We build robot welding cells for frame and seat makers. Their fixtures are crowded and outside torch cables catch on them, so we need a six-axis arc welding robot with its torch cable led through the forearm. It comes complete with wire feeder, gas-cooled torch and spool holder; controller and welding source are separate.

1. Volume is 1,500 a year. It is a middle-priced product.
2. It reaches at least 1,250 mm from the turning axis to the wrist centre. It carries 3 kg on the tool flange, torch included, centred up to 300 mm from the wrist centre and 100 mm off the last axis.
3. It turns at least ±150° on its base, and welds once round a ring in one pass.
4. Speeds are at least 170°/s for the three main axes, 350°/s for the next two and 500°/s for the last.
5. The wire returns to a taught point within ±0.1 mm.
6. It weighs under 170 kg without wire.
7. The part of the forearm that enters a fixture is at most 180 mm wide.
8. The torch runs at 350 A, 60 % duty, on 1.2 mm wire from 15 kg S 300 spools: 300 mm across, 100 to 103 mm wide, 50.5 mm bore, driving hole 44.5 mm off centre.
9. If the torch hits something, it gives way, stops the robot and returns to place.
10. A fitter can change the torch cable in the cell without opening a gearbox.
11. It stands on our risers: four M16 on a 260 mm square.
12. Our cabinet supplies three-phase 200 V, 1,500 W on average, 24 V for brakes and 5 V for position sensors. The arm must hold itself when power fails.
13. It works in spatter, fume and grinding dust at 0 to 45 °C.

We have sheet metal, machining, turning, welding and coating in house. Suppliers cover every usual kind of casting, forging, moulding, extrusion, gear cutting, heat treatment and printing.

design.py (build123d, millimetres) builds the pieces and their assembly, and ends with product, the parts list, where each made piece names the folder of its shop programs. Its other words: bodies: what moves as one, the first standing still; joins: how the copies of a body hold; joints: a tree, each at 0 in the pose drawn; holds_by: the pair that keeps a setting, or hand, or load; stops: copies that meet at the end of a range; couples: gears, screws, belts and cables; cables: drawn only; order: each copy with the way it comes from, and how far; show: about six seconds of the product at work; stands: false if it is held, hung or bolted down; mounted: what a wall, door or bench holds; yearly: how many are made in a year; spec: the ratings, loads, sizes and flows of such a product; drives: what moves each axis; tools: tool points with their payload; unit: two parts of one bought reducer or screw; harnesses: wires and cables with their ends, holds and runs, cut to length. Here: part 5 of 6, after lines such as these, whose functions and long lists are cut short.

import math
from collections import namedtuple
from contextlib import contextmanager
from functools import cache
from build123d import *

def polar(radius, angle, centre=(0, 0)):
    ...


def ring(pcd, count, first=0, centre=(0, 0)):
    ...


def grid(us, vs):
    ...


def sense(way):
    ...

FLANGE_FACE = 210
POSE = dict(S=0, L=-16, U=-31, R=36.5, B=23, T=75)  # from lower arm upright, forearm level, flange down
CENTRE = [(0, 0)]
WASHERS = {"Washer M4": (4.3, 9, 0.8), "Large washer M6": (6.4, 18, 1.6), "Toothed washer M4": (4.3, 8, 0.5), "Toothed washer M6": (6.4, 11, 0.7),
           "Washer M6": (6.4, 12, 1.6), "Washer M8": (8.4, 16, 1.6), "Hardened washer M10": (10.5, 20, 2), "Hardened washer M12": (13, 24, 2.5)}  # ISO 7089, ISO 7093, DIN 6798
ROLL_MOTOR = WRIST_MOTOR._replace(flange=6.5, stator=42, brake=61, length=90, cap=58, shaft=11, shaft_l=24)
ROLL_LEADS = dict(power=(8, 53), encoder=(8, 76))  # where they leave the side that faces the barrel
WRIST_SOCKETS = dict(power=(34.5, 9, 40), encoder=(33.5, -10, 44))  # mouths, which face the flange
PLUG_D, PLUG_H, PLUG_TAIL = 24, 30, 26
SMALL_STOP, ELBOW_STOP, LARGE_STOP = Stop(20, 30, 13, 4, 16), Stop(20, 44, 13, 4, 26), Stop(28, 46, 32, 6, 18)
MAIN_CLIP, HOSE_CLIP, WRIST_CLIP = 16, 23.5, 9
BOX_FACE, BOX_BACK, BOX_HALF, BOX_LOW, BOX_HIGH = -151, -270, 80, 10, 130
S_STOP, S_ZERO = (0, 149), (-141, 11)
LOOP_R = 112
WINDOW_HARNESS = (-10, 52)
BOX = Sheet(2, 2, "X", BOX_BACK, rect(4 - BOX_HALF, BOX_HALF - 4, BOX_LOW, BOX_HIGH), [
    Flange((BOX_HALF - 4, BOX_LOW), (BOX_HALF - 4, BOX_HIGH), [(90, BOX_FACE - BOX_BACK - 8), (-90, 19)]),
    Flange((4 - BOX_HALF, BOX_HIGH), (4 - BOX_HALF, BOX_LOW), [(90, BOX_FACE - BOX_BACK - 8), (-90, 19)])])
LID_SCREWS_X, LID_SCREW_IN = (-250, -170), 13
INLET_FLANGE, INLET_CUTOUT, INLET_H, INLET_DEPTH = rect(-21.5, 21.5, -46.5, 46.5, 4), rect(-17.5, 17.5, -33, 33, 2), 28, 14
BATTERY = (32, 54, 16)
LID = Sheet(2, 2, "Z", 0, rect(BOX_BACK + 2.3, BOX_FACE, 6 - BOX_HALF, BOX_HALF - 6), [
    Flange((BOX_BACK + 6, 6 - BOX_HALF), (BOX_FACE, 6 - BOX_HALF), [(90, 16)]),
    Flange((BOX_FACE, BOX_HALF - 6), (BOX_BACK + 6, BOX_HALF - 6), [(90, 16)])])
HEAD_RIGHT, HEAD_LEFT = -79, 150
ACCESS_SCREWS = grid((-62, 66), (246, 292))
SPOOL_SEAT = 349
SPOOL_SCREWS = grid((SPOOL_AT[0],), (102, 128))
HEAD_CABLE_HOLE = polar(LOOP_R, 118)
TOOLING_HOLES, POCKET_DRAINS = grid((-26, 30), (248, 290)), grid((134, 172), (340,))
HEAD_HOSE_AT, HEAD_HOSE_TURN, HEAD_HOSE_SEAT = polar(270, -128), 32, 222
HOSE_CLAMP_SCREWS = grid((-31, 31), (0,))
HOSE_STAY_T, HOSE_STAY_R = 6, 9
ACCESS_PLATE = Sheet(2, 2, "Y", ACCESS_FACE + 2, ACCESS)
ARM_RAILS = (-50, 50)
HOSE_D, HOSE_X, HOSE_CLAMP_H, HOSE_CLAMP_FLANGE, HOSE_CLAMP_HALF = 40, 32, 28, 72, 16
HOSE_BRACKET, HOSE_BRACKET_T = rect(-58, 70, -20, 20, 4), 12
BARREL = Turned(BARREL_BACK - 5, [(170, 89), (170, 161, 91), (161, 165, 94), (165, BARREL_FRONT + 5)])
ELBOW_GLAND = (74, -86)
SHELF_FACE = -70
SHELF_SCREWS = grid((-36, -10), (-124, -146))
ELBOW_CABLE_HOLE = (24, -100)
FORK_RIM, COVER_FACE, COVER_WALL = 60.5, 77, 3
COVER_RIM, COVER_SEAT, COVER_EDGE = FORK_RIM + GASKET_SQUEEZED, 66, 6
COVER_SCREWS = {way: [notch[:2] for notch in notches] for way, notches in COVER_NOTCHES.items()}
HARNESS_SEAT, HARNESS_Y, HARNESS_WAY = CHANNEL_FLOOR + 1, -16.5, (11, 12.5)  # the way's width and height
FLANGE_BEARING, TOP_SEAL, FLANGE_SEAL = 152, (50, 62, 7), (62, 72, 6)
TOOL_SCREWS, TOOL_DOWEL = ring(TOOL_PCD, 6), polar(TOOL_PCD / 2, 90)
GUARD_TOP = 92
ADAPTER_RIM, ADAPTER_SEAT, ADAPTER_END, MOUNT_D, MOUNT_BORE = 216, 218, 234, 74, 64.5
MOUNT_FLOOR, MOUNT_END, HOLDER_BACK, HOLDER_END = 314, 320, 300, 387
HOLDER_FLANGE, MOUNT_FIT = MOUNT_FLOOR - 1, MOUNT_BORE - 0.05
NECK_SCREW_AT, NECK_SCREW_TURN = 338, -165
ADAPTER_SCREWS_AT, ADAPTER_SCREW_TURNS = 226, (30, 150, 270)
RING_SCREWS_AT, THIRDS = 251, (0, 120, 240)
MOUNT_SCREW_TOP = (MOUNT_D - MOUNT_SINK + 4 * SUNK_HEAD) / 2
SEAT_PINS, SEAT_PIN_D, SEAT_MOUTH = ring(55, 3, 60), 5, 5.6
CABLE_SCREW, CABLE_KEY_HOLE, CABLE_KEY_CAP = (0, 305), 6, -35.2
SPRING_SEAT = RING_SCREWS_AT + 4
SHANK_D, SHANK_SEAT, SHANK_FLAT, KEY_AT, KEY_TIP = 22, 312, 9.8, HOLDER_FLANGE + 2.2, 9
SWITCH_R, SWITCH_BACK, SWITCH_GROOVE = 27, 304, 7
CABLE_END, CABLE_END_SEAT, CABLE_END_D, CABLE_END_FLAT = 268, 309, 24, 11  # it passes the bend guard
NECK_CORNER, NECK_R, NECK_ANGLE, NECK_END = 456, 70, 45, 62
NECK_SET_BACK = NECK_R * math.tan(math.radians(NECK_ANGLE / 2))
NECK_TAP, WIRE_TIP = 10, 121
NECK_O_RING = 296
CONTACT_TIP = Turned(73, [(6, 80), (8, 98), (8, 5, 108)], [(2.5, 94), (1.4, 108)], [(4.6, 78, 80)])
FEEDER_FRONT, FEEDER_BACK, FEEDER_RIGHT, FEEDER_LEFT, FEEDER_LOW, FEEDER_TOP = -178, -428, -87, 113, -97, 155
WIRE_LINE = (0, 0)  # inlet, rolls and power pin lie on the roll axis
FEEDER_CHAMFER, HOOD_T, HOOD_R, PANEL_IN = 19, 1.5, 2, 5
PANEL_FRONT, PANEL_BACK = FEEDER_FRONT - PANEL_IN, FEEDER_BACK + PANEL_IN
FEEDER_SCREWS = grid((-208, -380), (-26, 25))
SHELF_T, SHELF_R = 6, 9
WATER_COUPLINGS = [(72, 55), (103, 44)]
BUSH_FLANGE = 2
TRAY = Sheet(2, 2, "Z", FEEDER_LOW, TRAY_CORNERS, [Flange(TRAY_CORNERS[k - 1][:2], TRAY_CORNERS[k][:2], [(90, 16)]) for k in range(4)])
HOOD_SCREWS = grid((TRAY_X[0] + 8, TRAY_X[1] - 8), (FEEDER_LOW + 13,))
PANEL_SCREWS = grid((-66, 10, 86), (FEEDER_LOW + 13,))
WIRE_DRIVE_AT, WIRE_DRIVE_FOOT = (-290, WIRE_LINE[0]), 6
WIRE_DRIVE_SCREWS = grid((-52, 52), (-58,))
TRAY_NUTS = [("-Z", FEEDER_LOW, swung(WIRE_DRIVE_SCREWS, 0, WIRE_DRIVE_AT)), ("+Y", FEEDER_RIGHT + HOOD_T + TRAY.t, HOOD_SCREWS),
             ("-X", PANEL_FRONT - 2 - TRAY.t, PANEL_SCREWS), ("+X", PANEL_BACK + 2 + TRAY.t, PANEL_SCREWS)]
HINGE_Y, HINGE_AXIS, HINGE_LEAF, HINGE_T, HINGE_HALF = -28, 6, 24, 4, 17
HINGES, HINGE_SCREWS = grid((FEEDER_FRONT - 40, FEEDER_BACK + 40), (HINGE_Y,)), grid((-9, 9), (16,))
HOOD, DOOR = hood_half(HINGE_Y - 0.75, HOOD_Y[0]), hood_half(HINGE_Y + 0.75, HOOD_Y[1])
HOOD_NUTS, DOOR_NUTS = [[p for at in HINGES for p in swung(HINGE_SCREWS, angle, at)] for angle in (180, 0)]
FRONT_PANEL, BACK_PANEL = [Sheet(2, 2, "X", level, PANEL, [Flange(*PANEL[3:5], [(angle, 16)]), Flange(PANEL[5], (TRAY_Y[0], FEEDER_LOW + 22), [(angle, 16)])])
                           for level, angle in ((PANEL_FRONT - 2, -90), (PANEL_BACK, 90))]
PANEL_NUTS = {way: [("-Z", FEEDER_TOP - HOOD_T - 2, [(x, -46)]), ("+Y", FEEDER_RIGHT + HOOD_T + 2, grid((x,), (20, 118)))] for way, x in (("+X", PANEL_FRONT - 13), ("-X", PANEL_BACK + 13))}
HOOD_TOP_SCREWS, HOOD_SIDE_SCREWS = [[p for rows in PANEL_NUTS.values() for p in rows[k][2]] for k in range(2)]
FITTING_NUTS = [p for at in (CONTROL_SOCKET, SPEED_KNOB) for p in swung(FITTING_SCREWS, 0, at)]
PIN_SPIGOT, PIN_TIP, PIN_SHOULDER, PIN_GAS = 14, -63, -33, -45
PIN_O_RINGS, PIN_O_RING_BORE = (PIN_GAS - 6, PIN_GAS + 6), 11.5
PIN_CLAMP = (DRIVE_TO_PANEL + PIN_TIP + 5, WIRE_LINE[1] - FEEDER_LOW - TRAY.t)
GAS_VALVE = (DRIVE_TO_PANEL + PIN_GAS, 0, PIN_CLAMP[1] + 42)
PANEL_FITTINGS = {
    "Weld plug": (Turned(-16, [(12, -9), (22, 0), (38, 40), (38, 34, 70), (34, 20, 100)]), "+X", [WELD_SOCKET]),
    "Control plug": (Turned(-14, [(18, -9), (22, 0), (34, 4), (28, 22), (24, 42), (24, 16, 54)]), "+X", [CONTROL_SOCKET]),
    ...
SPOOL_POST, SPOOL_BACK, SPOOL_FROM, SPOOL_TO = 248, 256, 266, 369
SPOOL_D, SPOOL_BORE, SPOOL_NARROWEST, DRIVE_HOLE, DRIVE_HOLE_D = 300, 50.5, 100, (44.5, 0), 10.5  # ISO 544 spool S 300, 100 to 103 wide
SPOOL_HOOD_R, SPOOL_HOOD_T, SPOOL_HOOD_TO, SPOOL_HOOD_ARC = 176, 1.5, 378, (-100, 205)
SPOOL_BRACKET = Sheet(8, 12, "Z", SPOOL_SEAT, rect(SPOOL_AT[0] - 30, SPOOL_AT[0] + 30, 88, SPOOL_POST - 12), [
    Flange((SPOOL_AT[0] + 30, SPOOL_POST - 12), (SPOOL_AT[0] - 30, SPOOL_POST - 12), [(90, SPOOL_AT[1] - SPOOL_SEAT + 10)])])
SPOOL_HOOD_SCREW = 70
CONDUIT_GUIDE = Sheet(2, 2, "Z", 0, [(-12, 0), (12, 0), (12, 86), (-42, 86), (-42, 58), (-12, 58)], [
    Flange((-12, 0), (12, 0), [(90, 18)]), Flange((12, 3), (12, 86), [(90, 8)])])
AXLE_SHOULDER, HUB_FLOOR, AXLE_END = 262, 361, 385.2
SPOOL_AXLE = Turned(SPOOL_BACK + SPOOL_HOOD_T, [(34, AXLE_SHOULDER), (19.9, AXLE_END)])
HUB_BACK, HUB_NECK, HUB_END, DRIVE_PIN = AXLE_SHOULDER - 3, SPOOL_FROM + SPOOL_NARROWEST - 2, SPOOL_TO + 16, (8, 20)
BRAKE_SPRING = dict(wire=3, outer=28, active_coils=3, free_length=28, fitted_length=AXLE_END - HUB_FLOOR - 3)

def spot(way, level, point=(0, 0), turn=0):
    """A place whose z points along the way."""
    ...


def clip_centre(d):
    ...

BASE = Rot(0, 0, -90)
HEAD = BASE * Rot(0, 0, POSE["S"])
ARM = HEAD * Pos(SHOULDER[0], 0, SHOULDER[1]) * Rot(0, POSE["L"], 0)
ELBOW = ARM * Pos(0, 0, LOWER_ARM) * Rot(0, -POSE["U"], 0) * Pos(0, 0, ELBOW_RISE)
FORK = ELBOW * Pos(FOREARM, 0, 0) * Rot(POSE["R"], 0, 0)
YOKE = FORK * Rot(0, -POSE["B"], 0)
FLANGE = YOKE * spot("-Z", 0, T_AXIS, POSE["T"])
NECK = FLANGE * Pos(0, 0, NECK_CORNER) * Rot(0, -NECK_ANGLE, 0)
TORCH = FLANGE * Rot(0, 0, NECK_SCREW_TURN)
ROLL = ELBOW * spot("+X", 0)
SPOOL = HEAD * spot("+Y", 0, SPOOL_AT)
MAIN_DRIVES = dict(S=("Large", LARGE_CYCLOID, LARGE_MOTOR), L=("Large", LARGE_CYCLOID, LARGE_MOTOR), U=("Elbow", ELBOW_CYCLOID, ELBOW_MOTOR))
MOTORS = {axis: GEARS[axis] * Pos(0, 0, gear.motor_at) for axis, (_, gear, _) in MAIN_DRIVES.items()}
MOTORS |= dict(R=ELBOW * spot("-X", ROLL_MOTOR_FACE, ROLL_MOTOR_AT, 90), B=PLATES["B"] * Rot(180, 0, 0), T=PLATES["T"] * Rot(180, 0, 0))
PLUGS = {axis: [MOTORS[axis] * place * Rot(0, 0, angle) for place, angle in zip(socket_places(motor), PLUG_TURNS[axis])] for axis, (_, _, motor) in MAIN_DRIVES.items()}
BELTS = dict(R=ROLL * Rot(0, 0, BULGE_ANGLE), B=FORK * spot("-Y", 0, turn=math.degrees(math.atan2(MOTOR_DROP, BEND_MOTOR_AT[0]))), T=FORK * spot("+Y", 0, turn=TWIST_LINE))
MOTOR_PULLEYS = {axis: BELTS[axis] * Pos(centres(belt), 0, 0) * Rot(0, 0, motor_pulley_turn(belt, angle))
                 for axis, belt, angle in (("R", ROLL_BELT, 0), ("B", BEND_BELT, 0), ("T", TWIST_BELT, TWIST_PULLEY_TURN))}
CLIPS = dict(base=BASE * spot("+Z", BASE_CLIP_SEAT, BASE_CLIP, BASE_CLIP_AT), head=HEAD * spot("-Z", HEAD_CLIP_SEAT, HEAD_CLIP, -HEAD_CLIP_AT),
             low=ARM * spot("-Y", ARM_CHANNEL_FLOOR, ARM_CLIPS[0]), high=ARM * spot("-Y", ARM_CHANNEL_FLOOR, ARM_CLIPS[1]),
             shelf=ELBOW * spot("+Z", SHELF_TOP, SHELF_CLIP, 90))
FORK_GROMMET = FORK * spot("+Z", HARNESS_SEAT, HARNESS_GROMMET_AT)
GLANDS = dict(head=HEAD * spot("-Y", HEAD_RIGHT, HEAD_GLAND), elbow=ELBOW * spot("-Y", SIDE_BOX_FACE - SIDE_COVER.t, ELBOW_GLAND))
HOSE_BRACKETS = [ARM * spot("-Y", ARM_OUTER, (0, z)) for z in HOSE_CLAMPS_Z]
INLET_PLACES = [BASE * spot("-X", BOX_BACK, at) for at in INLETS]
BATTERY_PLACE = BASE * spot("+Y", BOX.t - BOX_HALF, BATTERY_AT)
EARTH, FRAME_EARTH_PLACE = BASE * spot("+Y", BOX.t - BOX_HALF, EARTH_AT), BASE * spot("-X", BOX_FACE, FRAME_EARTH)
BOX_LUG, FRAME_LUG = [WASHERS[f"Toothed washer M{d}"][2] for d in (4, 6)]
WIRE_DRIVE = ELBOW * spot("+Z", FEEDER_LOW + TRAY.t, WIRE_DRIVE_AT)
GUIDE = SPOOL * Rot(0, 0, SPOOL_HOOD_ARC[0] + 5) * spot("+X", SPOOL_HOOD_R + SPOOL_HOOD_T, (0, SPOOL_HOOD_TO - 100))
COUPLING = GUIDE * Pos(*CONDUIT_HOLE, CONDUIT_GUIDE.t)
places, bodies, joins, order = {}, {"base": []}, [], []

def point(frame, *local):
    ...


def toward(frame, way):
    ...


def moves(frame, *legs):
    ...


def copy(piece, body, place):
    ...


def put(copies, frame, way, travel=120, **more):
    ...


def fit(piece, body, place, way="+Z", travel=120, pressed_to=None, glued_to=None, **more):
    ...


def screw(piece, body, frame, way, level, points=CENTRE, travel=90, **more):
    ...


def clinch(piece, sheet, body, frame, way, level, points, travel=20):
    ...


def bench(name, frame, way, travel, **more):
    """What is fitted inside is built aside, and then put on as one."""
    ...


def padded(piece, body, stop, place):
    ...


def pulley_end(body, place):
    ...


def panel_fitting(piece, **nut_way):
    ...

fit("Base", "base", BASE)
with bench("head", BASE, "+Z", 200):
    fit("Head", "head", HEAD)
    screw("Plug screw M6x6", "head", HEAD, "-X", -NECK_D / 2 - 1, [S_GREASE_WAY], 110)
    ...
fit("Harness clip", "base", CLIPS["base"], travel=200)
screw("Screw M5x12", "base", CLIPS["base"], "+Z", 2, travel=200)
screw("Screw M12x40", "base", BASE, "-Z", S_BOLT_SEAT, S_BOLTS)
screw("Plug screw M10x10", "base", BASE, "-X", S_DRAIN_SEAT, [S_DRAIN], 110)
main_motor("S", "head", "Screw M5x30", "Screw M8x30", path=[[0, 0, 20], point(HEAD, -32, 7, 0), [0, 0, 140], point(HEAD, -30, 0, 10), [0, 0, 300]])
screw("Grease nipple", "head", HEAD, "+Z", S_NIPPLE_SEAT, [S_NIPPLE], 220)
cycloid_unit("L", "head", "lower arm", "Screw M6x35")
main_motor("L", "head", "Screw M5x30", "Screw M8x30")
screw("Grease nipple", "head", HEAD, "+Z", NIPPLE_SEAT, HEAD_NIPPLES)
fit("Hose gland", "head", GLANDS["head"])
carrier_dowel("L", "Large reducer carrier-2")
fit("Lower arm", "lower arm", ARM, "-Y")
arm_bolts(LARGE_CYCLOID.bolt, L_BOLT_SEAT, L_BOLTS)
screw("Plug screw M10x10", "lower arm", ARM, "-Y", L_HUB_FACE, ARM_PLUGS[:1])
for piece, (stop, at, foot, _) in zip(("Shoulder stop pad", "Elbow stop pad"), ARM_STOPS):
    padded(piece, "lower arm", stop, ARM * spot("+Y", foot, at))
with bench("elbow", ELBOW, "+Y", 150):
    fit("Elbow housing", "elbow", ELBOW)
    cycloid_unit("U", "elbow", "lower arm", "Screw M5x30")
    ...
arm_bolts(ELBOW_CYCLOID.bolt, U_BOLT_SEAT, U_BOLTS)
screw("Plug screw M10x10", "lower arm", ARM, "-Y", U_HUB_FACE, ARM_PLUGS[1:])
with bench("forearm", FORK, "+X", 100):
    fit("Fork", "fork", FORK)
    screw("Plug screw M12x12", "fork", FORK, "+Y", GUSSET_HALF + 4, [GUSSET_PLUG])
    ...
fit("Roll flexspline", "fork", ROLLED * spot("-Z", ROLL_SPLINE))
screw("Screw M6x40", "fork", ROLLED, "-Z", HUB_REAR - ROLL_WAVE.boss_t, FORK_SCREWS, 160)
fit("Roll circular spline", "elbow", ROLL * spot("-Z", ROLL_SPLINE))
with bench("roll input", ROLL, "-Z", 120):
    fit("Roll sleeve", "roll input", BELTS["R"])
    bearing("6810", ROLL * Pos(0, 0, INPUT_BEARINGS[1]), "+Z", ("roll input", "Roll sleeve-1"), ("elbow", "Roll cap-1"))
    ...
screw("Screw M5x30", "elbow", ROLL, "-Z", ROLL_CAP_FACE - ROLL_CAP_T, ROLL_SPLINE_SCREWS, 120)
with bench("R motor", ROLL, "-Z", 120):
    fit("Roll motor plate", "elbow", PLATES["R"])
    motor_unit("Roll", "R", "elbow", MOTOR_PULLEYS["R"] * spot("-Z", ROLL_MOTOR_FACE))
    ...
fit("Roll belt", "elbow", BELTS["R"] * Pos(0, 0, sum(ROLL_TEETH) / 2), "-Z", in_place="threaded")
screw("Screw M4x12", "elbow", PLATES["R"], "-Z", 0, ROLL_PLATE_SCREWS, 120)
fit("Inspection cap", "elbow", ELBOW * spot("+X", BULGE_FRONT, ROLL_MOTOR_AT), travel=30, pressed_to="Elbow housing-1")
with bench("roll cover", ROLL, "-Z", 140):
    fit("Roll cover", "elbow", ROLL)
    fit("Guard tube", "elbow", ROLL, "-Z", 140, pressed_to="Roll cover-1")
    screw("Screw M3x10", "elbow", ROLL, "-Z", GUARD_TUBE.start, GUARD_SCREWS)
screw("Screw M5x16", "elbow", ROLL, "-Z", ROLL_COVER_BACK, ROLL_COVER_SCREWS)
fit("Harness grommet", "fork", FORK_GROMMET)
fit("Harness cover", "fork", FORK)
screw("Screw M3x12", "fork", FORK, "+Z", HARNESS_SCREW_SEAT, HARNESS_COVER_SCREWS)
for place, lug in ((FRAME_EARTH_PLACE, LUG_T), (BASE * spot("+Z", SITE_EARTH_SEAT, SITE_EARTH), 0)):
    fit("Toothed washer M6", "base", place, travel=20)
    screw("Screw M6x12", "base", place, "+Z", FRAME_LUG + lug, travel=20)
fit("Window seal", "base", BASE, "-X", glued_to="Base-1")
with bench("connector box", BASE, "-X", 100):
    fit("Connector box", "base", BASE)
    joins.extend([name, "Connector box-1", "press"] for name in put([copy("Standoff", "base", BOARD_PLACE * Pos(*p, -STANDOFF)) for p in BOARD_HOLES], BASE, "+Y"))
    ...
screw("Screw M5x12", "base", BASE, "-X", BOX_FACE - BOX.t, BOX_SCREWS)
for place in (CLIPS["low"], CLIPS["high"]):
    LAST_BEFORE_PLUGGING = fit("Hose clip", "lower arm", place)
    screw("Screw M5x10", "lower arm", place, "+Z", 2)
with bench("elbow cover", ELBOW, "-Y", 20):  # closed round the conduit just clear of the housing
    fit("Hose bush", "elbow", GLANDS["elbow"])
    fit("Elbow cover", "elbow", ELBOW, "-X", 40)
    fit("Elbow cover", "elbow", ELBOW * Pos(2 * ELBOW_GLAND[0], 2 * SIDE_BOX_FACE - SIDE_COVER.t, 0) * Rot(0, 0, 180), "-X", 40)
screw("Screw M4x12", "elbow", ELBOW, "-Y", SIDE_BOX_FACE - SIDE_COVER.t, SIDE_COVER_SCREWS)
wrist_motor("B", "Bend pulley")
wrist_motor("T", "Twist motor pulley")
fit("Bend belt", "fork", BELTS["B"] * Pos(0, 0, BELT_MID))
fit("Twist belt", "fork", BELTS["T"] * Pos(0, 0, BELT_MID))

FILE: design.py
for body, place in (("bend input", BELTS["B"]), ("B rotor", MOTOR_PULLEYS["B"]), ("T rotor", MOTOR_PULLEYS["T"])):
    pulley_end(body, place)
LID_TILT = 13  # the upper lid slides in aslant under the stop's nose, and is swung down
under_nose = {"turn": {"at": point(BASE, BOX_FACE, 0, BOX_HIGH), "axis": toward(BASE, "+Y"), "angle": LID_TILT}, "path": moves(BASE * Rot(0, LID_TILT, 0), ("-X", 20), ("+Z", 16), ("-X", 140))}
for side, place, way_in in (("lower", BASE * spot("+Z", BOX_LOW), {}), ("upper", BASE * spot("-Z", BOX_HIGH), under_nose)):
    with bench(side + " lid", place, "-Z", 120, **way_in):
        lid = fit("Box lid", "base", place)
        for way in ("+Y", "-Y"):
            clinch("Clinch nut M4", lid, "base", place, way, sense(way) * (BOX.t + LID.t - BOX_HALF), grid(LID_SCREWS_X, (LID_SCREW_IN,)))
for way in ("+Y", "-Y"):
    screw("Button screw M4x6", "base", BASE, way, sense(way) * BOX_HALF, grid(LID_SCREWS_X, (BOX_LOW + LID_SCREW_IN, BOX_HIGH - LID_SCREW_IN)))
padded("Stop pad", "base", SMALL_STOP, BASE * spot("-X", BOX_FACE, S_STOP))
fit("Access plate", "head", HEAD, "+Y")
screw("Screw M5x12", "head", HEAD, "+Y", ACCESS_PLATE.level, ACCESS_SCREWS)
for side, way, level in (("Left", "+Y", COVER_RIM), ("Right", "-Y", -FORK_RIM)):
    put([copy(f"{side} gasket", "fork", FORK * spot("-Y", level))], FORK, way)
    fit(f"{side} cover", "fork", FORK, way)
    screw("Screw M4x12", "fork", FORK, way, sense(way) * COVER_SEAT, COVER_SCREWS[way])

# Feeder, hose clamps and spool holder
fit("Feeder shelf", "elbow", ELBOW, "-X")
screw("Screw M8x20", "elbow", ELBOW, "-X", SHELF_FACE - SHELF_T, SHELF_SCREWS)
fit("Wrist harness clip", "elbow", CLIPS["shelf"])
screw("Button screw M4x8", "elbow", CLIPS["shelf"], "+Z", 2)
fit("Insulating plate", "elbow", ELBOW)
with bench("feeder", ELBOW, "-X", 300):
    fit("Feeder tray", "elbow", ELBOW)
    for row in TRAY_NUTS:
        clinch("Clinch nut M4", "Feeder tray-1", "elbow", ELBOW, *row)
    for piece, way, level in (("Front panel", "+X", PANEL_FRONT), ("Back panel", "-X", PANEL_BACK)):
        with bench(piece.lower(), ELBOW, way, 120):
            panel = fit(piece, "elbow", ELBOW)
            for row in PANEL_NUTS[way]:
                clinch("Clinch nut M4", panel, "elbow", ELBOW, *row)
            if way == "+X":
                clinch("Clinch nut M3", panel, "elbow", ELBOW, "-X", FRONT_PANEL.level, FITTING_NUTS)
        screw("Button screw M4x6", "elbow", ELBOW, way, level, PANEL_SCREWS)
    for piece in list(PANEL_FITTINGS)[:-1]:
        panel_fitting(piece)
    for z in PIN_O_RINGS[::-1]:
        fit("Power pin O-ring", "elbow", places["Power pin"][0] * Pos(0, 0, z), "-Z", 40)
    fit("Wire drive", "elbow", WIRE_DRIVE, path=moves(ELBOW, ("-X", PIN_SHOULDER - PIN_TIP + 1), ("+Z", 300)))
    screw("Button screw M4x10", "elbow", WIRE_DRIVE, "+Z", WIRE_DRIVE_FOOT, WIRE_DRIVE_SCREWS)
    screw("Set screw M6x8", "elbow", WIRE_DRIVE, "+Y", PIN_SPIGOT / 2 + 8, [PIN_CLAMP])
    panel_fitting("Wire inlet", path=moves(ELBOW, ("+X", 58), ("+Z", 300)))
screw("Insulating bush", "elbow", ELBOW, "+Z", FEEDER_LOW + TRAY.t, FEEDER_SCREWS, 60)
screw("Large washer M6", "elbow", ELBOW, "+Z", FEEDER_LOW + TRAY.t + BUSH_FLANGE, FEEDER_SCREWS, 60)
screw("Screw M6x16", "elbow", ELBOW, "+Z", FEEDER_LOW + TRAY.t + BUSH_FLANGE + WASHERS["Large washer M6"][2], FEEDER_SCREWS, 60)
with bench("hood", ELBOW, "+Z", 300):
    fit("Feeder hood", "elbow", ELBOW)
    clinch("Clinch nut M4", "Feeder hood-1", "elbow", ELBOW, "-Z", HOOD.level, HOOD_NUTS)
screw("Button screw M4x6", "elbow", ELBOW, "-Y", FEEDER_RIGHT, HOOD_SCREWS + HOOD_SIDE_SCREWS)
screw("Button screw M4x6", "elbow", ELBOW, "+Z", FEEDER_TOP, HOOD_TOP_SCREWS)
with bench("door", ELBOW, "+Y", 200):
    fit("Feeder door", "door", ELBOW)
    clinch("Clinch nut M4", "Feeder door-1", "door", ELBOW, "-Z", DOOR.level, DOOR_NUTS)
    screw("Door magnet", "door", ELBOW, "-Y", FEEDER_LEFT - HOOD_T, HOOD_SCREWS)
    screw("Button screw M4x6", "door", ELBOW, "+Y", FEEDER_LEFT, HOOD_SCREWS)
for at in HINGES:
    leaves = [(piece, body, ELBOW * spot("+Z", FEEDER_TOP, at, angle)) for piece, body, angle in (("Hood hinge leaf", "elbow", 180), ("Door hinge leaf", "door", 0))]
    put([copy(*leaf) for leaf in leaves], ELBOW, "+Z")
    for _, body, place in leaves:
        screw("Sunk screw M4x8", body, place, "+Z", HINGE_T, HINGE_SCREWS)
for place in HOSE_BRACKETS:
    fit("Hose bracket", "lower arm", place)
    screw("Screw M5x16", "lower arm", place, "+Z", HOSE_BRACKET_T - 6, grid(ARM_RAILS, (0,)))
    fit("Hose clamp", "lower arm", place * Pos(HOSE_X, 0, HOSE_BRACKET_T))
    screw("Screw M5x16", "lower arm", places["Hose clamp"][-1], "+Z", 6, HOSE_CLAMP_SCREWS)
fit("Hose stay", "head", HEAD, "-Y")
screw("Washer M8", "head", HEAD, "-Y", HEAD_RIGHT - HOSE_STAY_T, TOOLING_HOLES)
screw("Screw M8x20", "head", HEAD, "-Y", HEAD_RIGHT - HOSE_STAY_T - WASHERS["Washer M8"][2], TOOLING_HOLES)
fit("Hose clamp", "head", HEAD * spot("-Z", HEAD_HOSE_SEAT, HEAD_HOSE_AT, -HEAD_HOSE_TURN), travel=40)
screw("Screw M5x12", "head", places["Hose clamp"][-1], "+Z", 6, HOSE_CLAMP_SCREWS, 60)
for x, angle in WATER_COUPLINGS:
    barrel = next(step[-2] for step in BARREL.outside if step[-1] > x)
    place = ROLL * Rot(0, 0, angle) * spot("-Y", 19, ((barrel + 15) / 2, x))
    fit("Water coupling", "elbow", place, "+X", 60)
fit("Spool bracket", "head", HEAD, "+Y")
screw("Screw M8x20", "head", HEAD, "+Z", SPOOL_SEAT + SPOOL_BRACKET.t, SPOOL_SCREWS)
with bench("spool hood", SPOOL, "+Z", 100):
    fit("Spool disc", "head", SPOOL)
    joins.append([fit("Spool hood", "head", SPOOL * Rot(0, 0, SPOOL_HOOD_ARC[0])), "Spool disc-1", "weld"])
    joins.append([fit("Conduit guide", "head", GUIDE), "Spool hood-1", "weld"])
fit("Conduit coupling", "head", COUPLING)
fit("Panel nut M12", "head", COUPLING * spot("-Z", -CONDUIT_GUIDE.t), travel=60)
screw("Screw M5x10", "head", SPOOL, "+Z", SPOOL_AXLE.start, [(0, SPOOL_HOOD_SCREW)])
fit("Spool axle", "head", SPOOL)
screw("Screw M12x25", "head", SPOOL, "-Z", SPOOL_POST)
with bench("spool hub", SPOOL, "+Z", 140):
    fit("Spool hub", "spool", SPOOL)
    fit("Drive pin", "spool", SPOOL * Pos(*DRIVE_HOLE, HUB_BACK), pressed_to="Spool hub-1")
fit("Brake washer", "head", SPOOL * Pos(0, 0, HUB_FLOOR))
fit("Brake spring", "head", SPOOL * Pos(0, 0, AXLE_END - BRAKE_SPRING["fitted_length"]))
fit("Hub retainer", "head", SPOOL)
screw("Screw M6x12", "head", SPOOL, "+Z", AXLE_END + 2)
fit("Wire spool", "spool", SPOOL, travel=150)
fit("Spool nut", "spool", SPOOL)

# Torch
fit("Dowel", "flange", FLANGE * Pos(*TOOL_DOWEL, FLANGE_FACE - 4.5), pressed_to="Flange spindle-1")
fit("Bend guard", "flange", FLANGE, pressed_to="Spindle sleeve-1", path=moves(YOKE, ("+Z", 20), ("-X", 120)))
fit("Torch adapter", "flange", FLANGE)
screw("Washer M4", "flange", FLANGE, "+Z", ADAPTER_SEAT, TOOL_SCREWS)
screw("Screw M4x16", "flange", FLANGE, "+Z", ADAPTER_SEAT + WASHERS["Washer M4"][2], TOOL_SCREWS)

with bench("torch mount", FLANGE, "+Z", 60):
    fit("Torch mount", "flange", TORCH)
    fit("Holder wiper", "flange", TORCH, "-Z")
    fit("Seat ring", "flange", TORCH, "-Z", pressed_to="Torch mount-1")
    with bench("holder", TORCH, "-Z", 200):
        fit("Torch holder", "flange", TORCH)
        clinch("Seat pin", "Torch holder-1", "flange", TORCH, "+Z", HOLDER_FLANGE, SEAT_PINS, 100)
        fit("Key pin", "flange", TORCH * spot("+X", KEY_TIP, (0, KEY_AT)), pressed_to="Torch holder-1")
        for angle in THIRDS:  # each is set to open after 0.2 of lift, and locked with threadlocker
            fit("Collision switch", "flange", TORCH * spot("-Z", MOUNT_FLOOR, polar(SWITCH_R, angle)), glued_to="Torch holder-1")
    fit("Crash spring", "flange", TORCH * Pos(0, 0, SPRING_SEAT), "-Z")
    fit("Spring ring", "flange", TORCH, "-Z")
    for angle in THIRDS:
        screw("Sunk screw M4x12", "flange", TORCH * Rot(0, 0, angle), "+X", MOUNT_SCREW_TOP, [(0, RING_SCREWS_AT)])
    with bench("cable end", TORCH, "-Z", 120):
        fit("Torch cable end", "flange", TORCH)
        fit("Neck O-ring", "flange", TORCH * Pos(0, 0, NECK_O_RING))
    screw("Set screw M5x16", "flange", TORCH, "-Y", -CABLE_END_FLAT - 16, [CABLE_SCREW])
    fit("Key hole cap", "flange", TORCH * spot("-Y", CABLE_KEY_CAP, CABLE_SCREW), pressed_to="Torch mount-1")
for angle in ADAPTER_SCREW_TURNS:
    screw("Sunk screw M4x16", "flange", FLANGE * Rot(0, 0, angle), "+X", MOUNT_SCREW_TOP, [(0, ADAPTER_SCREWS_AT)])
with bench("neck", FLANGE, "+Z", 130):
    fit("Torch neck", "flange", FLANGE)
    fit("Neck insulator", "flange", FLANGE, "-Z", in_place="threaded")
    with bench("jacket", FLANGE, "-Z", 120, along="Torch neck-1"):  # slid on while all three tubes are straight
        fit("Neck jacket", "flange", FLANGE)
        joins.append([fit("Neck shank", "flange", TORCH, "-Z"), "Neck jacket-1", "braze"])
        joins.append([fit("Nozzle seat", "flange", NECK), "Neck jacket-1", "braze"])
screw("Set screw M8x8", "flange", TORCH, "+X", SHANK_FLAT + 8, [(0, NECK_SCREW_AT)])
for piece in ("Gas diffuser", "Contact tip", "Spatter guard", "Gas nozzle"):
    fit(piece, "flange", NECK)


# ---- Wiring where it lies under the covers
# The rails come from the controller's and the welding source's cabinets, whose stop circuit cuts the amplifiers and the brake supply.
#   200 V three-phase, one amplifier an axis: 10.7 A for S and L, 3.8 A for U, 1.5 A for R, 0.9 A for B and T; Inlet socket-1, arm harness
#   24 V for the brakes, one output an axis: 0.4 A each; Inlet socket-1, arm harness
#   5 V, 0.9 A for the six encoders, each with its own twisted data pair; Inlet socket-2, encoder board, screened cables
#     Each screen's drain wire has a pin (SCREEN); the board joins them to the earthed box by its standoffs
#   3.6 V from the battery pack, through the encoder board, keeps the encoders' count
#   42 V, 2.5 A for the wire drive, regulated by its tachometer; 24 V for gas valve, buttons, knob and collision switches; control lead, feeder harness
#   Welding current 350 A at 35 V, 60 % duty; weld lead, current link, power pin, torch cable, neck, diffuser, contact tip

MOTOR_WIRES = dict(S=("AWG16", 10.7), L=("AWG16", 10.7), U=("AWG20", 3.8), R=("AWG24", 1.5), B=("AWG24", 0.9), T=("AWG24", 0.9))
LEAST_EARTH = "AWG20"
PHASES = [("U", "red"), ("V", "white"), ("W", "blue")]
ENCODER_CORES = [("+5V", "red", 0.15), ("GND", "black", 0.15), ("BAT", "orange", 0.01), ("GND", "brown", 0.01), ("{}_DATA+", "blue", 0.02), ("{}_DATA-", "white", 0.02),
                 ("SCREEN", "grey", 0)]
INLET_NETS = ["+5V_IN", "GND"] + [f"{axis}_DATA{pole}" for axis in POSE for pole in "+-"] + ["SCREEN"]
INLET_PINS = grid(range(-10, 11, 4), range(-21, 22, 7))


def end(on, by, frame, at, out, **more):
    return {"on": on, "by": by, "at": point(frame, *at), "out": toward(frame, out), **more}


def hold(frame, at, along, **more):
    return {"at": point(frame, *at), "along": toward(frame, along), **more}


def clipped(name, copy_name, d):
    """Each clip is closed round the harness as it is screwed on, before the next link hides it."""
    return hold(CLIPS[name], clip_centre(d), "+Y", by=copy_name, after=copy_name)


def run(cover, *via):
    return {"via": list(via), "cover": cover}


def past(frame, *points):
    return [point(frame, *p) for p in points]


def round_axis(frame, radius, *stations):
    return [point(frame, *polar(radius, angle), z) for angle, z in stations]


def inlet(k, count):
    pins = {str(n + 1): point(INLET_PLACES[k], *p, -INLET_DEPTH) for n, p in enumerate(INLET_PINS[:count])}
    return end(f"Inlet socket-{k + 1}", "ferrule", INLET_PLACES[k], (0, 0, -INLET_DEPTH), "-Z", pins=pins)


def panel_end(piece, k, by, side="+Z", **more):
    """An end on a fitting of the feeder's front panel, outside (+Z) or inside."""
    shape = PANEL_FITTINGS[piece][0]
    return end(f"{piece}-{k}", by, places[piece][k - 1], (0, 0, shape.outside[-1][-1] if side == "+Z" else shape.start), side, **more)


def motor_wires(axis, source, first, target, first_there=1):
    size, amps = MOTOR_WIRES[axis]
    wires = [(f"{axis}_{phase}", f"{size} PTFE {colour}", amps) for phase, colour in PHASES] + [("PE", f"{min(size, LEAST_EARTH)} PTFE green-yellow", 0)]
    wires += [(f"{axis}_BRAKE{pole}", f"AWG24 PTFE {colour}", 0.4) for pole, colour in (("+", "yellow"), ("-", "grey"))]
    return [[net, f"{source}.{first + k}", f"{target}.{first_there + k}", wire, load] for k, (net, wire, load) in enumerate(wires)]


def encoder_cable(axis, source, first, target, first_there=1):
    return {"kind": "3x2x0.14 screened robot cable", "d": 3.6, "from": source, "to": target,
            "cores": [[net.format(axis), str(first + k), str(first_there + k), colour, amps] for k, (net, colour, amps) in enumerate(ENCODER_CORES)]}


def wrist_motor_ends(axis):
    return {f"{axis} {use}": end(f"Wrist motor stator-{'BT'.index(axis) + 1}", plug, MOTORS[axis], WRIST_SOCKETS[use], "-Z", row=toward(MOTORS[axis], "+Y"),
                                 keyed="axis letter on a sleeve") for use, plug in (("power", "Micro-Fit 2x3"), ("encoder", "JST GH 7"))}


def main_motor_ends(axis):
    k = "SLU".index(axis)
    return {f"{axis} {use}": end(f"{MAIN_DRIVES[axis][0]} motor {part}-{k % 2 + 1}", f"M17 {6 + n}", PLUGS[axis][n], (PLUG_TAIL, 0, PLUG_H - 9), "+X", drawn=f"Motor plug-{2 * k + n + 1}",
                                 keyed=f"{use} insert", after=LAST_BEFORE_PLUGGING) for n, (use, part) in enumerate((("power", "stator"), ("encoder", "encoder")))}


# Behind the elbow's side cover the wrist harness and the leads of the U and R motors part from the arm harness, whose upper plugs all pass the head's gland hole.
INLINE_PLUGS = {"wrist": (("power", "Micro-Fit 2x6", (76, -18, -118)), ("encoders", "Micro-Fit 2x7", (92, -18, -98))),
                "U lead": (("power", "Micro-Fit 2x3", (54, -16, -120)), ("encoder", "Micro-Fit 2x4", (56, -16, -107))),
                "R lead": (("power", "Micro-Fit 2x3", (72, -18, -100)), ("encoder", "Micro-Fit 2x4", (58, -18, -92)))}


def inline_plugs(branch, out, other):
    return {f"{branch} {use}": {"by": plug, "body": "elbow", "at": point(ELBOW, *at), "out": toward(ELBOW, out), "row": toward(ELBOW, "+X"), "mates": f"{other}.{branch} {use}",
                                "keyed": "axis letter on a sleeve", "after": LAST_BEFORE_PLUGGING} for use, plug, at in INLINE_PLUGS[branch]}


ARM_BRANCHES = dict(S="S", L="L", U="U lead", R="R lead")
arm_harness = {
    "name": "Arm", "after": "Harness clip-1",
    "ends": {
        "power": inlet(0, 38), "earth": end(studs[-1], "ring M4", EARTH, (0, 0, BOX_LUG), "+X"), "frame": end("Screw M6x12-2", "ring M6", FRAME_EARTH_PLACE, (0, 0, FRAME_LUG), "+Y"),
        **{f"{axis} board": {"board": "Encoder board-1", "ref": f"J{k + 2}", "keyed": "axis letter on a sleeve"} for k, axis in enumerate(POSE)},
        **main_motor_ends("S"), **main_motor_ends("L"), **inline_plugs("wrist", "-Y", "Wrist"), **inline_plugs("U lead", "-Y", "U motor"), **inline_plugs("R lead", "-Y", "R motor")},
    "holds": {
        "board": hold(BASE, (-200, 4, 60), "-Y"), "box": hold(BASE, (-150, *WINDOW_HARNESS), "+X"),
        "base": clipped("base", "Harness clip-2", MAIN_CLIP), "head": clipped("head", "Harness clip-1", MAIN_CLIP),
        "shoulder": hold(HEAD, (20, 116, 226), "+X"), "head gland": hold(GLANDS["head"], (0, 0, 18), "+Z", by="Hose gland-1", after="Hose gland-1"),
        "low": clipped("low", "Hose clip-1", HOSE_CLIP), "high": clipped("high", "Hose clip-2", HOSE_CLIP),
        "elbow gland": hold(GLANDS["elbow"], (0, 0, 18), "+Z", by="Hose bush-1", after="Hose bush-1"),
        "side box": hold(ELBOW, (ELBOW_GLAND[0], -80, ELBOW_GLAND[1]), "+Y")},
    "runs": [
        run("braid", "power", 115, "box"), ["earth", 115, "box"], ["frame", 100, *past(BASE, (-172, -48, 66)), "box"],
        *[[f"{axis} board", 61 if axis in "LB" else 67, "board"] for axis in POSE], ["board", 60, "box"],
        run("braid", "box", 170, *past(BASE, (-112, 36, 43), (-84, 78, 34)), "base"),
        run("braid", "base", 612, *round_axis(BASE, LOOP_R, (80, 32), (45, 30), (10, 32), (-14, 50), (-24, 94), (-14, 140), (10, 156), (45, 157)), "head"),
        run("braid", "head", 190, *past(HEAD, (-30, 106, 158), (*HEAD_CABLE_HOLE, 180), (-40, 108, 216)), "shoulder"),
        run("sleeve", "shoulder", 120, *past(HEAD, (66, 104, 244)), "S power"),
        ["shoulder", 200, *past(HEAD, (80, 100, 260), (70, 74, 318)), "S encoder"],
        run("sleeve", "shoulder", 210, *past(HEAD, (92, 108, 262), (102, 96, 336)), "L power"),
        ["shoulder", 265, *past(HEAD, (96, 114, 262), (106, 124, 334), (88, 150, 372)), "L encoder"],
        run("braid", "shoulder", 288, *past(HEAD, (84, 92, 236), (108, 30, 266), (104, -30, 288)), "head gland"),
        run("conduit 17", "head gland", 455, *past(HEAD, (118, -160, 305), (165, -182, 390), (185, -178, 455), (140, -155, 525)), "low"),
        run("conduit 17", "low", 322, "high"),
        run("conduit 17", "high", 410, *past(ARM, (0, -150, 560), (-15, -175, 630)), *past(ELBOW, (20, -205, -130), (62, -185, -96)), "elbow gland"),
        run("braid", "elbow gland", 38, "side box"), ["side box", 70, "wrist power"], ["side box", 61, "wrist encoders"],
        ["side box", 75, "U lead power"], ["side box", 66, "U lead encoder"],
        ["side box", 59, "R lead power"], ["side box", 60, "R lead encoder"]],
    "wires": [wire for k, (axis, plug) in enumerate(ARM_BRANCHES.items()) for wire in motor_wires(axis, "power", 6 * k + 1, f"{plug} power")]
    + [wire for k, axis in enumerate("BT") for wire in motor_wires(axis, "power", 6 * k + 25, "wrist power", 6 * k + 1)]
    + [["PE", f"power.{pin}", f"{lug}.1", "2.5 mm2 flex green-yellow"] for pin, lug in ((37, "earth"), (38, "frame"))],
    "cables": [encoder_cable(axis, f"{axis} board", 1, f"{plug} encoder") for axis, plug in ARM_BRANCHES.items()]
    + [encoder_cable(axis, f"{axis} board", 1, "wrist encoders", 7 * k + 1) for k, axis in enumerate("BT")]}
for plug in arm_harness["ends"].values():
    plug["after"] = LAST_BEFORE_PLUGGING

elbow_lead = {  # its small plugs go in through the elbow's grommet
    "name": "U motor", "after": LAST_BEFORE_PLUGGING,
    "ends": {**inline_plugs("U lead", "+Y", "Arm"), **main_motor_ends("U")},
    "holds": {"apron": hold(ELBOW, (42, ELBOW_CABLE_HOLE[0] + 5, ELBOW_CABLE_HOLE[1] + 1), "-X"), "elbow": hold(ELBOW, (10, ELBOW_CABLE_HOLE[0] + 5, ELBOW_CABLE_HOLE[1] + 1), "-X"),
              "U motor": hold(ELBOW * Pos(64, 158, -210) * Rot(35, 0, 0), (0, 0, 0), "-Z")},
    "runs": [
        ["U lead power", 50, "apron"], ["U lead encoder", 42, "apron"], run("braid", "apron", 32, "elbow"),
        run("conduit 8", "elbow", 226, *past(ELBOW, (-18, 48, -112), (5, 80, -138), (45, 94, -158), (62, 130, -184)), "U motor"),
        run("sleeve", "U motor", 182, *past(ELBOW, (66, 176, -248), (66, 160, -272), (62, 105, -270), (50, 79, -267)), "U power"),
        ["U motor", 100, *past(ELBOW, (66, 164, -240), (56, 138, -260)), "U encoder"]],
    "wires": motor_wires("U", "U lead power", 1, "U power"),
    "cables": [encoder_cable("U", "U lead encoder", 1, "U encoder")]}

roll_lead = {  # the motor comes with these leads and their plugs
    "name": "R motor", "after": LAST_BEFORE_PLUGGING,
    "ends": {**inline_plugs("R lead", "+Y", "Arm"),
             **{f"R {use}": end(f"Roll motor {part}-1", "lead", MOTORS["R"] * spot("+Y", side / 2, ROLL_LEADS[use]), (0, 0, 0), "+Z", pitch=1.5)
                for use, part, side in (("power", "brake", ROLL_MOTOR.side), ("encoder", "encoder", ROLL_MOTOR.cap))}},
    "holds": {"apron": hold(ELBOW, (42, ELBOW_CABLE_HOLE[0] - 3, ELBOW_CABLE_HOLE[1] + 4), "-X"), "elbow": hold(ELBOW, (10, ELBOW_CABLE_HOLE[0] - 3, ELBOW_CABLE_HOLE[1] + 4), "-X")},
    "runs": [
        ["R lead power", 50, "apron"], ["R lead encoder", 37, "apron"], run("braid", "apron", 32, "elbow"),
        run("sleeve", "elbow", 100, *past(ELBOW, (-16, 26, -84), (-2, 42, -74)), "R power"),
        ["elbow", 59, "R encoder"]],
    "wires": motor_wires("R", "R lead power", 1, "R power"),
    "cables": [encoder_cable("R", "R lead encoder", 1, "R encoder")]}

INTO_HOUSE = past(FORK, (-372, HARNESS_Y, -6), (-357, HARNESS_Y, -17))
wrist_harness = {  # it lies beside the torch cable in the guard tube, and twists along the roll axis
    "name": "Wrist", "after": "@roll cover",
    "ends": {**inline_plugs("wrist", "+Y", "Arm"), **wrist_motor_ends("B"), **wrist_motor_ends("T")},
    "holds": {"apron": hold(ELBOW, (46, ELBOW_CABLE_HOLE[0] - 2, ELBOW_CABLE_HOLE[1] - 5), "-X"),
              "shelf": clipped("shelf", "Wrist harness clip-1", WRIST_CLIP),
              "fork": hold(FORK_GROMMET, (0, 0, HARNESS_WAY[1] / 2), "+X", by="Harness grommet-1", after="Harness grommet-1")},
    "runs": [
        ["wrist power", 50, "apron"], ["wrist encoders", 65, "apron"],
        run("braid", "apron", 160, *past(ELBOW, (10, 21, -103), (-45, 2, -94)), "shelf"),
        run("braid", "shelf", 495, *past(ELBOW, (-135, -15, -84), (-148, -17, -55), (-134, -17, -24), (-100, -15, -13), (14, -10, -10), (150, -7, -13)), *past(FORK, (-450, -15, -4)), "fork"),
        run("sleeve", "fork", 100, *INTO_HOUSE, *past(FORK, (-352, -28, -32), (-345, -30, -42)), "B power"),
        ["fork", 120, *INTO_HOUSE, *past(FORK, (-354, -26, -40), (-347, -28, -58)), "B encoder"],
        run("sleeve", "fork", 140, *INTO_HOUSE, *past(FORK, (-350, 4, -28), (-348, 26, -34), (-364, 32, -42)), "T power"),
        ["fork", 150, *INTO_HOUSE, *past(FORK, (-352, 0, -36), (-348, 22, -46), (-362, 30, -58)), "T encoder"]],
    "wires": [wire for k, axis in enumerate("BT") for wire in motor_wires(axis, "wrist power", 6 * k + 1, f"{axis} power")],
    "cables": [encoder_cable(axis, "wrist encoders", 7 * k + 1, f"{axis} encoder") for k, axis in enumerate("BT")]}

box_harness = {
    "name": "Encoder inlet", "after": LAST_BEFORE_PLUGGING,
    "ends": {"inlet": inlet(1, len(INLET_NETS)), "board": {"board": "Encoder board-1", "ref": "J1"}},
    "runs": [["inlet", 70, "board"]],
    "cables": [{"kind": "7x2x0.14 screened robot cable", "d": 5.5, "from": "inlet", "to": "board",
                "cores": [[net, str(k + 1), str(k + 1), ("red", "black", "blue", "white")[min(k, 2 + k % 2)], 0.9 if k < 2 else 0.02] for k, net in enumerate(INLET_NETS)]}]}
battery_lead = {
    "name": "Battery", "after": LAST_BEFORE_PLUGGING,
    "ends": {"pack": end("Battery pack-1", "lead", BATTERY_PLACE, (0, -20, BATTERY[2]), "+Z"), "board": {"board": "Encoder board-1", "ref": "J8"}},
    "runs": [run("twisted", "pack", 145, *past(BASE, (-205, 0, 108)), "board")],
    "wires": [["CELL1", "pack.1", "board.1", "AWG24 red", 0.01], ["GND", "pack.2", "board.2", "AWG24 black", 0.01]]}

WELD_LEAD, WELD_AMPS = "70 mm2 flex silicone black", 270  # 350 A at 60 % duty
CONTROL_CORES = [("FEED+", "red", 2.5), ("FEED-", "blue", 2.5), ("+24V", "brown", 0.4), ("0V", "black", 0.4), ("VALVE", "yellow", 0.3), ("SPEED", "white", 0.01),
                 ("INCH", "green", 0.01), ("RETRACT", "grey", 0.01), ("PURGE", "violet", 0.01), ("CRASH", "orange", 0.01),
                 ("TACHO+", "pink", 0.01), ("TACHO-", "red-blue", 0.01)]
SWITCH_CORES = [("+24V", "brown"), ("CRASH", "black")]
WATER_LINES = ("flow", "return")
supply_hose = {
    "name": "Feeder supply",
    "ends": {"source": {"by": "open", "at": point(BASE, -550, 190, 24), "out": toward(BASE * Rot(0, 0, -100) * Rot(0, -30, 0), "+X")},  # it rises from a floor duct behind the base
             "weld": panel_end("Weld plug", 1, "screw"), "control": panel_end("Control plug", 1, "mould"), "gas": panel_end("Gas fitting", 1, "fitting"),
             **{line: end(f"Water coupling-{k + 1}", "fitting", places["Water coupling"][k], (0, 0, 0), "-Z") for k, line in enumerate(WATER_LINES)}},
    "holds": {**{name: hold(places["Hose clamp"][k], (0, 0, HOSE_CLAMP_H), "+Y", by=f"Hose clamp-{k + 1}") for k, name in enumerate(("low", "high", "head"))},
              "mouth": hold(ELBOW * Pos(-4, -50, 130) * Rot(24, 0, -10), (0, 0, 0), "+Y")},
    "runs": [run("conduit 30", "source", 1400, *past(BASE, (-645, 30, 160), (-725, -20, 365), (-605, 30, 540), (-395, 60, 470), (-275, -20, 290)), "head"),
             run("conduit 30", "head", 695, *past(HEAD, (-105, -275, 197), (0, -320, 235), (105, -320, 300), (156, -268, 404), (154, -226, 516)), "low"),
             run("conduit 30", "low", 209, "high"), run("conduit 30", "high", 608, *past(ARM, (10, -205, 626)), *past(ELBOW, (-45, -155, 20)), "mouth"),
             ["mouth", 92, "weld"], ["mouth", 235, *past(ELBOW, (-20, 30, 104), (-70, 82, 54)), "control"],
             ["mouth", 200, *past(ELBOW, (-50, 8, 104)), "gas"], *[["mouth", length, line] for length, line in zip((135, 170), WATER_LINES)]],
    "wires": [["WELD", "source.1", "weld.1", WELD_LEAD, WELD_AMPS]],
    "cables": [{"kind": "12x0.5 robot cable white", "d": 11, "from": "source", "to": "control",
                "cores": [[net, str(k + 2), str(k + 1), colour, amps] for k, (net, colour, amps) in enumerate(CONTROL_CORES)]},
               {"kind": "PU hose 6x4 black", "d": 6, "from": "source", "to": "gas"}, *[{"kind": "PU hose 8x6 black", "d": 8, "from": "source", "to": line} for line in WATER_LINES]]}
torch_cable = {
    "name": "Torch cable",
    "ends": {"feeder": panel_end("Power pin", 1, "screw", pins={str(k + 1): point(places["Power pin"][0], *p, 80) for k, p in enumerate(CENTRE + ring(15, 2))}),
             "torch": end("Torch cable end-1", "mould", FLANGE, (0, 0, CABLE_END), "-Z")},
    "runs": [run("sleeve", "feeder", 1030, *past(ELBOW, (20, 2, 2), (170, 2, 4)), *past(FORK, (-370, 8, 10), (-300, 4, 12), (-100, 0, 12), (-10, 0, -18)),
                 *past(FLANGE, (0, 0, GUARD_TOP), (0, 0, FLANGE_BEARING)), "torch")],
    "wires": [["WELD", "feeder.1", "torch.1", WELD_LEAD, WELD_AMPS],
              *[[net, f"feeder.{k + 2}", f"torch.{k + 2}", f"AWG24 PTFE {colour}", 0.02] for k, (net, colour) in enumerate(SWITCH_CORES)]],
    "cables": [{"kind": "PU hose 8x6 black", "d": 8, "from": "feeder", "to": "torch"}]}
BUTTON_NETS = ("INCH", "RETRACT", "PURGE")
CONTROL_PIN = {net: f"control.{k + 1}" for k, (net, _, _) in enumerate(CONTROL_CORES)}
FEEDER_LOADS = {"drive": ("FEED+", "FEED-", "TACHO+", "TACHO-", "VALVE", "0V"), "knob": ("+24V", "SPEED", "0V"), "pin": ("+24V", "CRASH"), **{net.lower(): ("+24V", net) for net in BUTTON_NETS}}
feeder_harness = {
    "name": "Feeder", "after": "Wire drive-1",
    "ends": {"control": panel_end("Control plug", 1, "lead", "-Z"), "knob": panel_end("Speed knob", 1, "solder", "-Z"),
             "drive": end("Wire drive-1", "lead", WIRE_DRIVE, (-8, -22, 172), "+Y"), "pin": end("Power pin-1", "lead", places["Power pin"][0], (-9, 0, -22), "-X"),
             **{net.lower(): panel_end("Push button", k + 1, "solder", "-Z") for k, net in enumerate(BUTTON_NETS)}},
    "holds": {"fan": hold(ELBOW, (-240, 80, 50), "-X")},
    "runs": [["control", 46, "fan"], *[["fan", length, load] for load, length in zip(FEEDER_LOADS, (138, 100, 150, 90, 65, 50))]],
    "wires": [[net, CONTROL_PIN[net], f"{load}.{k + 1}", f"{'AWG20' if amps > 1 else 'AWG24'} {colour}", amps if load == "drive" else 0.01]
              for load, nets in FEEDER_LOADS.items() for k, wanted in enumerate(nets) for net, colour, amps in CONTROL_CORES if net == wanted]}
current_link = {
    "name": "Current link", "after": "Wire drive-1",
    "ends": {"plug": panel_end("Weld plug", 1, "screw", "-Z"), "drive": end("Wire drive-1", "screw", WIRE_DRIVE, (48, -20, PIN_CLAMP[1]), "-Y")},
    "runs": [["plug", 190, *past(ELBOW, (-238, -36, 92), (-242, -62, 36)), "drive"]], "wires": [["WELD", "plug.1", "drive.1", WELD_LEAD, WELD_AMPS]]}
gas_link = {
    "name": "Gas link", "after": "Wire drive-1",
    "ends": {"fitting": panel_end("Gas fitting", 1, "fitting", "-Z"), "valve": end("Wire drive-1", "fitting", WIRE_DRIVE, GAS_VALVE, "+Z")},
    "runs": [["fitting", 66, "valve"]], "cables": [{"kind": "PU hose 6x4 black", "d": 6, "from": "fitting", "to": "valve"}]}
SWITCH_SIDES, SWITCH_TAGS = [TORCH * Rot(0, 0, angle) for angle in THIRDS], SWITCH_BACK + 1
SWITCH_LOOP = [("+24V", "plug.1", "switch 1.1"), ("LOOP1", "switch 1.2", "switch 2.1"), ("LOOP2", "switch 2.2", "switch 3.1"), ("CRASH", "switch 3.2", "plug.2")]
SWITCH_PLUG, SWITCH_FAN = (0, 20, ADAPTER_END + 7), HOLDER_BACK - 15


def switch_plug(out, other):
    """The pair in the cartridge's open back, at which the torch cable parts from the switches."""
    return {"by": "PicoBlade 2", "body": "flange", "at": point(TORCH, *SWITCH_PLUG), "out": toward(TORCH, out), "row": toward(TORCH, "+Y"), "mates": f"{other}.plug",
            "after": "Set screw M5x16-1"}


crash_loop = {  # three contacts in series, held shut by the seated holder: any lift or a broken wire stops the robot. It rides on the holder, inside the spring.
    "name": "Collision switches", "after": "Collision switch-3",
    "ends": {"plug": switch_plug("+X", "Switch lead"),
             **{f"switch {n}": end(f"Collision switch-{n}", "solder", side, (SWITCH_R - 2, 0, SWITCH_TAGS), "-X", row=toward(side, "+Y"), pitch=1.5) for n, side in enumerate(SWITCH_SIDES, 1)}},
    "holds": {"fan": hold(TORCH, (15, 0, SWITCH_FAN), "+Z")},
    "runs": [["plug", 60, *past(TORCH, (13, 12, 248), (16, 3, 266)), "fan"], ["fan", 26, *past(TORCH, (17, 0, HOLDER_BACK)), "switch 1"],
             *[["fan", 55, *round_axis(TORCH, 16, *[(hand * angle, SWITCH_FAN + 3) for angle in (30, 60, 100)], (hand * 120, HOLDER_BACK - 2)), f"switch {n}"] for n, hand in ((2, 1), (3, -1))]],
    "wires": [[*wire, "AWG28 PTFE black", 0.02] for wire in SWITCH_LOOP]}
switch_lead = {  # the torch cable's two switch cores, where they leave its end
    "name": "Switch lead", "after": "Torch cable end-1",
    "ends": {"stem": end("Torch cable end-1", "lead", TORCH, (-CABLE_END_D / 2, 0, CABLE_END + 3), "-X", row=toward(TORCH, "+Y"), pitch=1.5), "plug": switch_plug("-X", "Collision switches")},
    "runs": [["stem", 50, *past(TORCH, (-17, 3, 262), (-13, 12, 248)), "plug"]],
    "wires": [[net, f"stem.{k}", f"plug.{k}", f"AWG28 PTFE {colour}", 0.02] for k, (net, colour) in enumerate(SWITCH_CORES, 1)]}
harnesses = [arm_harness, elbow_lead, roll_lead, wrist_harness, box_harness, battery_lead, feeder_harness, current_link, gas_link, crash_loop, switch_lead, supply_hose, torch_cable]

# The welding wire: from the spool through its conduit to the feeder, through the liner of the neck, and out of the contact tip
cables = [
    {"d": 8, "finish": "#3c8fd8 plastic", "through": [
        ["elbow", point(ELBOW, PANEL_BACK - 28, *WIRE_LINE), toward(ELBOW, "-X")], ["elbow", point(ELBOW, -690, 30, 26)], ["elbow", point(HEAD, -735, 203, 1422)],
        *[["head", p] for p in past(HEAD, (-700, 322, 1246), (-430, 352, 970), (-165, 354, 785))], ["head", point(COUPLING, 0, 0, 7), toward(COUPLING, "-Z")]]},
    {"d": 1.2, "finish": "copper", "through": [["head", point(COUPLING, 0, 0, 7), toward(COUPLING, "-Z")], ["head", point(SPOOL, *polar(154, -110), SPOOL_TO - 20)],
                                               ["head", point(SPOOL, *polar(136, -140), SPOOL_TO - 30)]]},
    {"d": 4, "finish": "grey steel", "through": [["flange", point(frame, 0, 0, z), toward(frame, "+Z")]
                                                 for frame, z in ((FLANGE, CABLE_END), (FLANGE, NECK_CORNER - NECK_SET_BACK), (NECK, NECK_SET_BACK), (NECK, CONTACT_TIP.start))]},
    {"d": 1.2, "finish": "copper", "through": [["flange", point(NECK, 0, 0, z), toward(NECK, "+Z")] for z in (CONTACT_TIP.start, WIRE_TIP)]}]


# ---- The product

BLUE, BLUE_RUBBER, BLACK, ORANGE = "#2f55b4 paint", "#2f55b4 plastic", "black paint", "#e4572e paint"
CAST, WROUGHT, SHEET, PLATE = "aluminium A356", "aluminium 6061-T6", "steel DC01", "mild steel S235"
STRONG_PLATE, CASE_STEEL, ALLOY_STEEL, STAINLESS = "structural steel S355", "case-hardening steel 16MnCr5", "alloy steel 42CrMo4", "stainless steel 304"


def thread(male, d, pitch, low, high, at=(0, 0)):
    return {"male": male, "d": d, "pitch": pitch, "from": [*at, low], "to": [*at, high]}


MADE = {
    "Base": ("cast iron", BLUE), "Head": (CAST, BLUE), "Lower arm": (CAST, BLUE), "Elbow housing": (CAST, BLUE), "Fork": (CAST, BLUE), "Yoke": (CAST, BLUE),
    "Left cover": ("aluminium A380", BLUE), "Right cover": ("aluminium A380", BLUE),
    "Connector box": (SHEET, BLUE), "Box lid": (SHEET, BLUE), "Access plate": (SHEET, BLUE), "Elbow cover": (PLATE, BLUE),
    "Motor plate": (PLATE, "zinc steel"), "Pulley flange": ("stainless steel 304", "bright steel"), "Flange retainer": (PLATE, "blackened steel"),
    "Left gasket": ("rubber NBR", "black rubber"), "Right gasket": ("rubber NBR", "black rubber"),
    "Stop pad": ("rubber NBR", "black rubber"), "Holder wiper": ("silicone", "black rubber"), "Window seal": ("rubber NBR", "black rubber"),
    "Shoulder stop pad": ("rubber NBR", BLUE_RUBBER), "Elbow stop pad": ("rubber NBR", BLUE_RUBBER),
    "Encoder board": ("FR4", "green plastic"),
    "Roll hub": (ALLOY_STEEL, "bright steel"), "Roll sleeve": (ALLOY_STEEL, "bright steel"), "Roll cap": (WROUGHT, "aluminium"), "Roll cover": (WROUGHT, BLACK),
    "Roll pulley": (WROUGHT, "aluminium"), "Roll motor pulley": (WROUGHT, "aluminium"), "Roll motor plate": (PLATE, "blackened steel"), "Guard tube": ("acetal (POM)", "black plastic"),
    "Roll retainer": (WROUGHT, BLUE), "Bend cap": (WROUGHT, "aluminium"), "Gear cover": (WROUGHT, BLUE), "Harness cover": (WROUGHT, BLUE),
    "Right trunnion": ("steel C45", "bright steel"), "Left trunnion": ("steel C45", "bright steel"), "Bend shaft": (ALLOY_STEEL, "bright steel"),
    "Bend pulley": (WROUGHT, "aluminium"), "Twist motor pulley": (WROUGHT, "aluminium"), "Twist pulley": (WROUGHT, "aluminium"),
    "Bevel pinion": (CASE_STEEL, "grey steel"), "Bevel wheel": (CASE_STEEL, "grey steel"), "Twist shaft": (CASE_STEEL, "bright steel"),
    "Spindle sleeve": (ALLOY_STEEL, "bright steel"), "Flange spindle": (ALLOY_STEEL, "bright steel"),
    "Torch adapter": ("phenolic laminate", "black plastic"), "Torch mount": (WROUGHT, BLACK), "Torch holder": (WROUGHT, "aluminium"), "Crash spring": ("spring steel", "grey steel"),
    "Seat ring": ("bearing steel 100Cr6", "bright steel"),
    "Spring ring": (WROUGHT, "aluminium"), "Torch neck": ("copper", "copper"), "Neck jacket": (STAINLESS, "bright steel"), "Neck shank": (STAINLESS, "bright steel"),
    "Nozzle seat": (STAINLESS, "bright steel"), "Gas diffuser": ("brass C360", "brass"), "Gas nozzle": ("copper", "copper"),
    "Contact tip": ("copper", "copper"),
